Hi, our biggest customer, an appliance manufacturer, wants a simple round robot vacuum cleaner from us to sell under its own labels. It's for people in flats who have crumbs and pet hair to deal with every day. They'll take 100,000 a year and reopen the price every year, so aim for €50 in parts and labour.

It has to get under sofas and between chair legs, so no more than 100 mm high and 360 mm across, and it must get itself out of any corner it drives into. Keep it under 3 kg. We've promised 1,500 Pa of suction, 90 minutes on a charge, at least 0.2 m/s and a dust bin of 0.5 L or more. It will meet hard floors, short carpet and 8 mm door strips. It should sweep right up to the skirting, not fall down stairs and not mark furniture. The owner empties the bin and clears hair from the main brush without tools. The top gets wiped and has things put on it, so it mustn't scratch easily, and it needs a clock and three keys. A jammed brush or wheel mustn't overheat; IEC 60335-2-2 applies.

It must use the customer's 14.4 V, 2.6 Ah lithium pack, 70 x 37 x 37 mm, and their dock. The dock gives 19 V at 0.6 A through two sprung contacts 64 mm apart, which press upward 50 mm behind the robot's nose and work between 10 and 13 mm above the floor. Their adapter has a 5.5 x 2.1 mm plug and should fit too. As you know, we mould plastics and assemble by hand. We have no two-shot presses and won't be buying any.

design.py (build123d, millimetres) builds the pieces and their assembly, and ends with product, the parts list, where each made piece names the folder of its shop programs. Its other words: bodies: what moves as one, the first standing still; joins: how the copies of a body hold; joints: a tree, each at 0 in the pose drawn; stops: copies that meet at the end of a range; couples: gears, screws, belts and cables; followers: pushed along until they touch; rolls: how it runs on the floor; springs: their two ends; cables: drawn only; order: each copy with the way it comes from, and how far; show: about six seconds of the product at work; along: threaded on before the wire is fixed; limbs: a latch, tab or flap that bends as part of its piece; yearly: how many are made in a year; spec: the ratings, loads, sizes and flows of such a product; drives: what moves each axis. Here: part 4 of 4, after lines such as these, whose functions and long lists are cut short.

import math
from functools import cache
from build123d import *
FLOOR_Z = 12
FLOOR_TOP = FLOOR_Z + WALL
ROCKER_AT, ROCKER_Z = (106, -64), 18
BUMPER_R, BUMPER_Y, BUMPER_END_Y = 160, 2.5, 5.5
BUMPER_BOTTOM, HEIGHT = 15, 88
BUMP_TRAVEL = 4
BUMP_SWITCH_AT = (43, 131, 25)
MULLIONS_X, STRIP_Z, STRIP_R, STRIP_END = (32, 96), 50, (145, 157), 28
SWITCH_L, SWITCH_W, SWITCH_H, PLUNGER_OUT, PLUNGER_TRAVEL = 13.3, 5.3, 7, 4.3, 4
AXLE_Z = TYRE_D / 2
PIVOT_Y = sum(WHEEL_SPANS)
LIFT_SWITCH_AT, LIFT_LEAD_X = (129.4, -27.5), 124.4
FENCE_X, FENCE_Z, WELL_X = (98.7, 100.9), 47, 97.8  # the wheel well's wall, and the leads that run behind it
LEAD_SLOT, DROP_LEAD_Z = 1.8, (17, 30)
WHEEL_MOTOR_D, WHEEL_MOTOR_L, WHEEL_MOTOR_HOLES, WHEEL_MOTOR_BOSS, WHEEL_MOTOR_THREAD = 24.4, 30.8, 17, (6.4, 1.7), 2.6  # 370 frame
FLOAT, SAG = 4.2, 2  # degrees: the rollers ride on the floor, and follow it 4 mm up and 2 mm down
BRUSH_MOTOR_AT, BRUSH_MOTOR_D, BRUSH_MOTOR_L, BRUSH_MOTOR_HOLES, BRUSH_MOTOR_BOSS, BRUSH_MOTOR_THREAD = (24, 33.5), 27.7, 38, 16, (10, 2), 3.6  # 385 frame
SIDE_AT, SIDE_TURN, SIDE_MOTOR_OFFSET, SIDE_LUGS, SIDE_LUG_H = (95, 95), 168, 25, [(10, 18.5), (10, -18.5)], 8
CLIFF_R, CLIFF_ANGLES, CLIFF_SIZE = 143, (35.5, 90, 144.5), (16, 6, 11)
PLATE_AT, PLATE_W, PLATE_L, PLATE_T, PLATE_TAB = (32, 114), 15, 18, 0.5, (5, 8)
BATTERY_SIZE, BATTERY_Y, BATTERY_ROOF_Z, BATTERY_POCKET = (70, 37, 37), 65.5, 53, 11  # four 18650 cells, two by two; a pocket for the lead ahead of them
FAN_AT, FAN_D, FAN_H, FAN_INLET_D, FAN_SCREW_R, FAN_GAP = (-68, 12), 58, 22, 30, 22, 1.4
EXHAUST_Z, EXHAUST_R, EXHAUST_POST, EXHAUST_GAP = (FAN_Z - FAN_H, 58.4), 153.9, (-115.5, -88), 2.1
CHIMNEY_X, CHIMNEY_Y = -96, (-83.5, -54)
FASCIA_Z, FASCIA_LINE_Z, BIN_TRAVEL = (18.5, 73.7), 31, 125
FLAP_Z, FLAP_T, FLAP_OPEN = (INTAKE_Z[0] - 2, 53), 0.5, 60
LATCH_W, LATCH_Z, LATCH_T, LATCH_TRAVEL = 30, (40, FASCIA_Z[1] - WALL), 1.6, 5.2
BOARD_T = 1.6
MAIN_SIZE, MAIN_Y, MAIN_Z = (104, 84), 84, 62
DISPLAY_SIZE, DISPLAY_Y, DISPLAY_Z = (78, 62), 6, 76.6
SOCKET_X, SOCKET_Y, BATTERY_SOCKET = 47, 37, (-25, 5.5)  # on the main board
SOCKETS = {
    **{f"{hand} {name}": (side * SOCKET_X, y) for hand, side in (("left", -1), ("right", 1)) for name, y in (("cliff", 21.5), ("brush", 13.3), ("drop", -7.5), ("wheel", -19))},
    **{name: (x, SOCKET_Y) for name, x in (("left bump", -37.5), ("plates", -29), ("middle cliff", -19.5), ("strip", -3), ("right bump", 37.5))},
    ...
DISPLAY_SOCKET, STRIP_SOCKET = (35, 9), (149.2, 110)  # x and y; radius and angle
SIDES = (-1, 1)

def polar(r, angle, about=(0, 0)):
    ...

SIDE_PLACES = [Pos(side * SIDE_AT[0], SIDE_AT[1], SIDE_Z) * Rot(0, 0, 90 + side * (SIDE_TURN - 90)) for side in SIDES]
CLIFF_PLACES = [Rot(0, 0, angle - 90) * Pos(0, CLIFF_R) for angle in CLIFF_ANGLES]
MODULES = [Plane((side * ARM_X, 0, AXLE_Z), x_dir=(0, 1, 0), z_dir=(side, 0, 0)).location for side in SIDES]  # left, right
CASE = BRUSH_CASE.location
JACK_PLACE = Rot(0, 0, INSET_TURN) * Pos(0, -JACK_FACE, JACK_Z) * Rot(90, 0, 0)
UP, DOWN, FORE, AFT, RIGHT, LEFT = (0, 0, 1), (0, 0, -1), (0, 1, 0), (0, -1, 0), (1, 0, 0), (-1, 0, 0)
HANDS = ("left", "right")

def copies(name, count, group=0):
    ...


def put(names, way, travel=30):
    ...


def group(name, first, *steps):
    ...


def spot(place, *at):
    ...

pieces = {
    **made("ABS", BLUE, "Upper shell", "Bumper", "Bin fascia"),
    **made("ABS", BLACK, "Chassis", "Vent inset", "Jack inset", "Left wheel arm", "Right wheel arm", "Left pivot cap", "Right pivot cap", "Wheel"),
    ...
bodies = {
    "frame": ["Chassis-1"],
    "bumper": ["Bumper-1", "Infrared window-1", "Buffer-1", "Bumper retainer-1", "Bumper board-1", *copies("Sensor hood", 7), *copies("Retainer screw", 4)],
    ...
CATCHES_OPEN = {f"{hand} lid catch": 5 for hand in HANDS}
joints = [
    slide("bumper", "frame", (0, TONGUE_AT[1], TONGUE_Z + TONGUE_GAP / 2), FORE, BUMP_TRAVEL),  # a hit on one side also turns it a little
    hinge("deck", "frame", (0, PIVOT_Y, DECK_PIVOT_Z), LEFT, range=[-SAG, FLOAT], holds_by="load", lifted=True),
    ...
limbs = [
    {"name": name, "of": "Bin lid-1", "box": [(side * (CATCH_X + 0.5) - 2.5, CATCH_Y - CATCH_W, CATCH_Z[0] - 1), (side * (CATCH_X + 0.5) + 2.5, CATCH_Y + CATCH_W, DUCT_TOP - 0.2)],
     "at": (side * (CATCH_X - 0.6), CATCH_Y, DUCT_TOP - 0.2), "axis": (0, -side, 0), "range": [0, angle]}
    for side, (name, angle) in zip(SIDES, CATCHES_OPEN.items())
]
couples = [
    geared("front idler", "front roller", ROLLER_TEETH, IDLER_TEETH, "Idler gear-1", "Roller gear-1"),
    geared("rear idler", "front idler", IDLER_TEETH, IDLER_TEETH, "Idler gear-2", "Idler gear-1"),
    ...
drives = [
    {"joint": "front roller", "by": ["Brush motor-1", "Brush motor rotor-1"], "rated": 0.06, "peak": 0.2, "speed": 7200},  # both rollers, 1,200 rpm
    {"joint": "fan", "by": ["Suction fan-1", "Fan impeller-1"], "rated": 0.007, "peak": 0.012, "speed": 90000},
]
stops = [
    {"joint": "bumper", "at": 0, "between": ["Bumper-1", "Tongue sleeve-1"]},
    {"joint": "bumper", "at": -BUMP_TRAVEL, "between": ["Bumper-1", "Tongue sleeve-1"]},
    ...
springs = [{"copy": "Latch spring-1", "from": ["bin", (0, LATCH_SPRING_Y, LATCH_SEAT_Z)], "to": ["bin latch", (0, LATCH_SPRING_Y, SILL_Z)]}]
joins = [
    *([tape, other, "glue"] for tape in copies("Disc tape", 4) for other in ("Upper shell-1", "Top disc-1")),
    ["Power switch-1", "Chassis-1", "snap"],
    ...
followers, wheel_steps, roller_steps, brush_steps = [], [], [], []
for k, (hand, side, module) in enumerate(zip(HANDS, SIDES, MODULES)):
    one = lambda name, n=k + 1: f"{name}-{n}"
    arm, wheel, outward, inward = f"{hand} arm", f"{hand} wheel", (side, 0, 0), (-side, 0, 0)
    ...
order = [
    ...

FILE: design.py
    group("guard", "Brush guard-1", put("Floor blade-1", FORE, 10), put(copies("Guard wire", 2), DOWN)),
    put("@guard", DOWN, 40),
    *brush_steps,
    put(copies("Side brush screw", 2), DOWN),
]


def lead(d, finish, *corners, start="frame", free=0):
    """Straight runs between the corners, bent at just over three diameters. It starts on a body, and is free over that many bends."""
    places = [Vector(corner) for corner in corners]
    ways = [(b - a).normalized() for a, b in zip(places, places[1:])]
    through = [(places[0], ways[0])]
    for corner, before, after in zip(places[1:], ways, ways[1:]):
        setback = 3.1 * d * math.tan(math.radians(before.get_angle(after)) / 2)
        through += [(corner - before * setback, before), (corner + after * setback, after)]
    through = [through[0], *through[1 + 2 * free:], (places[-1], ways[-1])]
    return {"d": d, "finish": finish, "through": [[start if k == 0 else "frame", tuple(at), tuple(way)] for k, (at, way) in enumerate(through)]}


def into(socket, riser, low, high, shift=0):
    """Up a riser beside the main board, over, and down into a socket, so far along its row of pins."""
    x, y = SOCKETS[socket]
    x, y = (x, MAIN_Y + y + shift) if abs(x) == SOCKET_X else (x + shift, MAIN_Y + y)
    return (*riser, low), (*riser, high), (x, y, high), (x, y, MAIN_Z + BOARD_T + 6)


# Rails
#   DOCK  19 V 0.6 A from the dock's plates or the jack, to a CN3704 charger: 0.55 A, then 16.8 V, ended by current, watched by
#         the pack's thermistor. It needs no controller, so it wakes a flat pack and charges with the rocker off
#   VBAT  14.4 V from the pack, through the 5 A fuse and the rocker switch to VSW; the rocker stops all drives
#         4 A at most, as the controller cuts a stalled motor; its PWM holds the 12 V motors to 12 V
#   +5V   0.5 A from the step-down converter: display lamps, touch keys, 3.3 V regulator
#   +3V3  0.3 A: controller, gyroscope, radio, Hall encoders, infrared sensors
# Loads and inputs, each on a keyed JST plug of its own
#   wheel motors, held to 0.53 A   DRV8870 bridges; Hall encoders to timer inputs      6-core leads, PH
#   roller motor, 2.5 A peak       low-side MOSFET with 1 W shunt, 1.1 A PTC fuse      two wires, XH
#   side brushes, 0.4 A peak       low-side MOSFETs with shunts                        two wires each, PH
#   fan, 1.1 A                     its own driver on VSW; PWM and speed lines          two pairs, XH
#   cliff sensors                  pulsed emitters, analogue inputs                    3-core leads, PH
#   bumper and wheel drop switches inputs with pull-ups; a drop stops the motors       2-core leads, PH
#   bumper board, display board    analogue inputs and receivers; SPI and I2C          flat cables, PH
RED, DARK, WHITE = "red plastic", "black rubber", "white plastic"
FRONT_RISER_Y, REAR_RISER_Y = 132, 38  # where the leads run
POLES = list(zip(SIDES, (RED, DARK)))  # plus is on each socket's first pin
strip_x, strip_y = polar(*STRIP_SOCKET, (0, BUMPER_Y))
cables = [
    lead(1.6, DARK, spot(CLIFF_PLACES[1], 0, 0, FLOOR_TOP + CLIFF_SIZE[2]), (0, CLIFF_R, 33), *into("middle cliff", (SOCKETS["middle cliff"][0], FRONT_RISER_Y), 42, 75.5)),
    lead(1.2, WHITE, (strip_x, strip_y, STRIP_Z + BOARD_T + 6), (strip_x, strip_y, 67), (-20, 140, 67), *into("strip", (SOCKETS["strip"][0], FRONT_RISER_Y + 2), 64, 74.5), start="bumper", free=1),
]
for pole, finish in POLES:
    pitch = pole * 1.25
    pack_x, plug_x, plug_y, slack_z = 26 - 2 * pole, BATTERY_SOCKET[0] + 4 * pole, MAIN_Y + BATTERY_SOCKET[1], 20 + 2 * pole
    tag = spot(CASE, BRUSH_MOTOR_AT[0], BRUSH_MOTOR_AT[1] - pole * 10, -BRUSH_MOTOR_L - 3.5)
    tab = (pole * PLATE_AT[0], PLATE_AT[1] - (PLATE_L - PLATE_T) / 2)
    display_y, fan_z = DISPLAY_Y + DISPLAY_SOCKET[1] - 2 * pole, 45 - 2 * pole
    cables += [
        lead(1.5, finish, (pack_x, BATTERY_Y + BATTERY_SIZE[1] / 2, 40), (pack_x, plug_y, 40), (pack_x, plug_y, slack_z), (plug_x, plug_y, slack_z), (plug_x, plug_y, MAIN_Z - 10)),  # long enough to plug in with the pack outside
        lead(1.8, finish, (*polar(FAN_D / 2, 20, FAN_AT), fan_z), *into("fan", (SOCKETS["fan"][0] + 2 * pitch, 34.6), fan_z, 75.6, 2 * pitch)),
        lead(1.4, finish, tag, (tag[0] - 9 + 2 * pole, *tag[1:]), *into("rollers", (SOCKETS["rollers"][0] + pitch, REAR_RISER_Y), tag[2] + 4, 74.5, pitch), start="deck", free=1),
        lead(1.4, finish, (*tab, FLOOR_Z - PLATE_T + PLATE_TAB[1]), (*tab, 38 + 2 * pole), *into("plates", (SOCKETS["plates"][0] + pitch, FRONT_RISER_Y - 1), 44, 75, pitch)),
        lead(1.2, WHITE, (DISPLAY_SIZE[0] / 2, display_y, DISPLAY_Z - 2.2), (60 + 2 * pole, display_y, DISPLAY_Z - 2.2), (60 + 2 * pole, 38 + pole, 75), *into("display", (-3 * pole, 58 + 2 * pole), 76, 76, -3 * pole)[1:]),
    ]
for side, hand in zip(SIDES, HANDS):
    well = side * WELL_X
    motor_socket, cliff = spot(MODULES[side > 0], PIVOT_Y - 9, 0, -WHEEL_MOTOR_L - 8), spot(CLIFF_PLACES[1 - side], 0, 0, FLOOR_TOP + CLIFF_SIZE[2])
    bump_x, bump_y, bump_z = side * BUMP_SWITCH_AT[0], *BUMP_SWITCH_AT[1:]
    drop_x, drop_y, (low, high) = side * LIFT_LEAD_X, LIFT_SWITCH_AT[1] - SWITCH_W / 2, DROP_LEAD_Z
    cables += [
        lead(2.4, DARK, motor_socket, *into(f"{hand} wheel", (side * 74.6, motor_socket[1]), AXLE_Z, 77.5), start=f"{hand} arm", free=1),
        lead(1.6, DARK, cliff, (*cliff[:2], 63), *into(f"{hand} cliff", (side * 59, 108), 63, 75.5)),
        lead(1.6, WHITE, (bump_x, bump_y, bump_z), (bump_x, bump_y - 8, bump_z), *into(f"{hand} bump", (SOCKETS[f"{hand} bump"][0], FRONT_RISER_Y), 50, 75.5)),
        lead(1.6, WHITE, (drop_x, drop_y, low), (drop_x, -47, low), (well, -47, high), (well, 22, high), (well, 35, 55), (well, 60, 55), *into(f"{hand} drop", (side * 58, 81), 55, 75.5)),
    ]
    for pole, finish in POLES:
        tail = spot(SIDE_PLACES[side > 0], SIDE_MOTOR_OFFSET + 9, -side * pole * 2, 30)
        cables.append(lead(1.2, finish, tail, *into(f"{hand} brush", tail[:2], 60, 75, pole)[1:]))
for pole, finish in POLES:  # the rocker's and the jack's leads run in the right clip; the rocker's cross under the main board
    terminal, z = (ROCKER_AT[0], ROCKER_AT[1] - pole * 3.5), 41.5 + pole * 0.9
    cables.append(lead(1.6, RED, (*terminal, ROCKER_Z + 17), (*terminal, z), (WELL_X, -47, z), (WELL_X, 18 - pole, z), (WELL_X, 30 - pole, z + 16.6), (WELL_X, 52 + pole, z + 16.6), (48 + pole, 61 + pole, 57), (36 + pole, 75 + pole, 57), (-40, 75 + pole, 57), *into("switch", (-62, 88 + 1.5 * pole), 57, 76, 1.25 * pole)))
    bend, z = spot(JACK_PLACE, 0, pole * 1.6, -20 + pole), z + 3.6
    cables.append(lead(1.6, finish, spot(JACK_PLACE, 0, pole * 1.6, -13), bend, (*bend[:2], z), (WELL_X, -47, z), (WELL_X, 14 - pole, z), (WELL_X, 27 - pole, z + 17), (WELL_X, 66 + pole, z + 17), *into("jack", (62, 88 + 1.5 * pole), z + 17, 76, 1.25 * pole)))

suction = {"of": "air", "bar": 0.015, "in": (0, -22, 36), "out": (EXHAUST_POST[0], sum(CHIMNEY_Y) / 2, FLOOR_TOP + 6), "open": {"intake flap": FLAP_OPEN}}
product = {
    "name": "Round robot vacuum cleaner",
    "yearly": 100000,
    "pieces": pieces,
    "bodies": bodies,
    "joins": joins,
    "joints": joints,
    "couples": couples,
    "drives": drives,
    "stops": stops,
    "followers": followers,
    "springs": springs,
    "limbs": limbs,
    "cables": cables,
    "rolls": {"along": FORE, "wheels": [["left wheel", "Tyre-1"], ["right wheel", "Tyre-2"], ["caster roller", "Caster roller-1"]]},
    "order": order,
    "show": [
        {"move": {"roll": 300, "left side brush": 1080, "right side brush": 1080, "front roller": 2160, "fan": 3600}, "seconds": 2.5, "steady": True},
        {"move": {"bumper": -BUMP_TRAVEL, "deck": FLOAT}, "seconds": 0.4},
        {"move": {"roll": 150, "bumper": 0, "deck": 0, "caster swivel": 180, "left side brush": 1620, "right side brush": 1620, "front roller": 3240, "fan": 5400}, "seconds": 1.3},
        {"move": {"bin latch": -LATCH_TRAVEL}, "seconds": 0.3},
        {"move": {"bin": BIN_TRAVEL}, "seconds": 1},
        {"move": CATCHES_OPEN, "seconds": 0.3},
        {"move": {"bin lid": 90}, "seconds": 0.8},
    ],
    "spec": {"size": [320, None, HEIGHT], "grams": 2500, "volts": 14.4, "watts": 23, "run_hours": 1.5, "flows": [suction]},
}
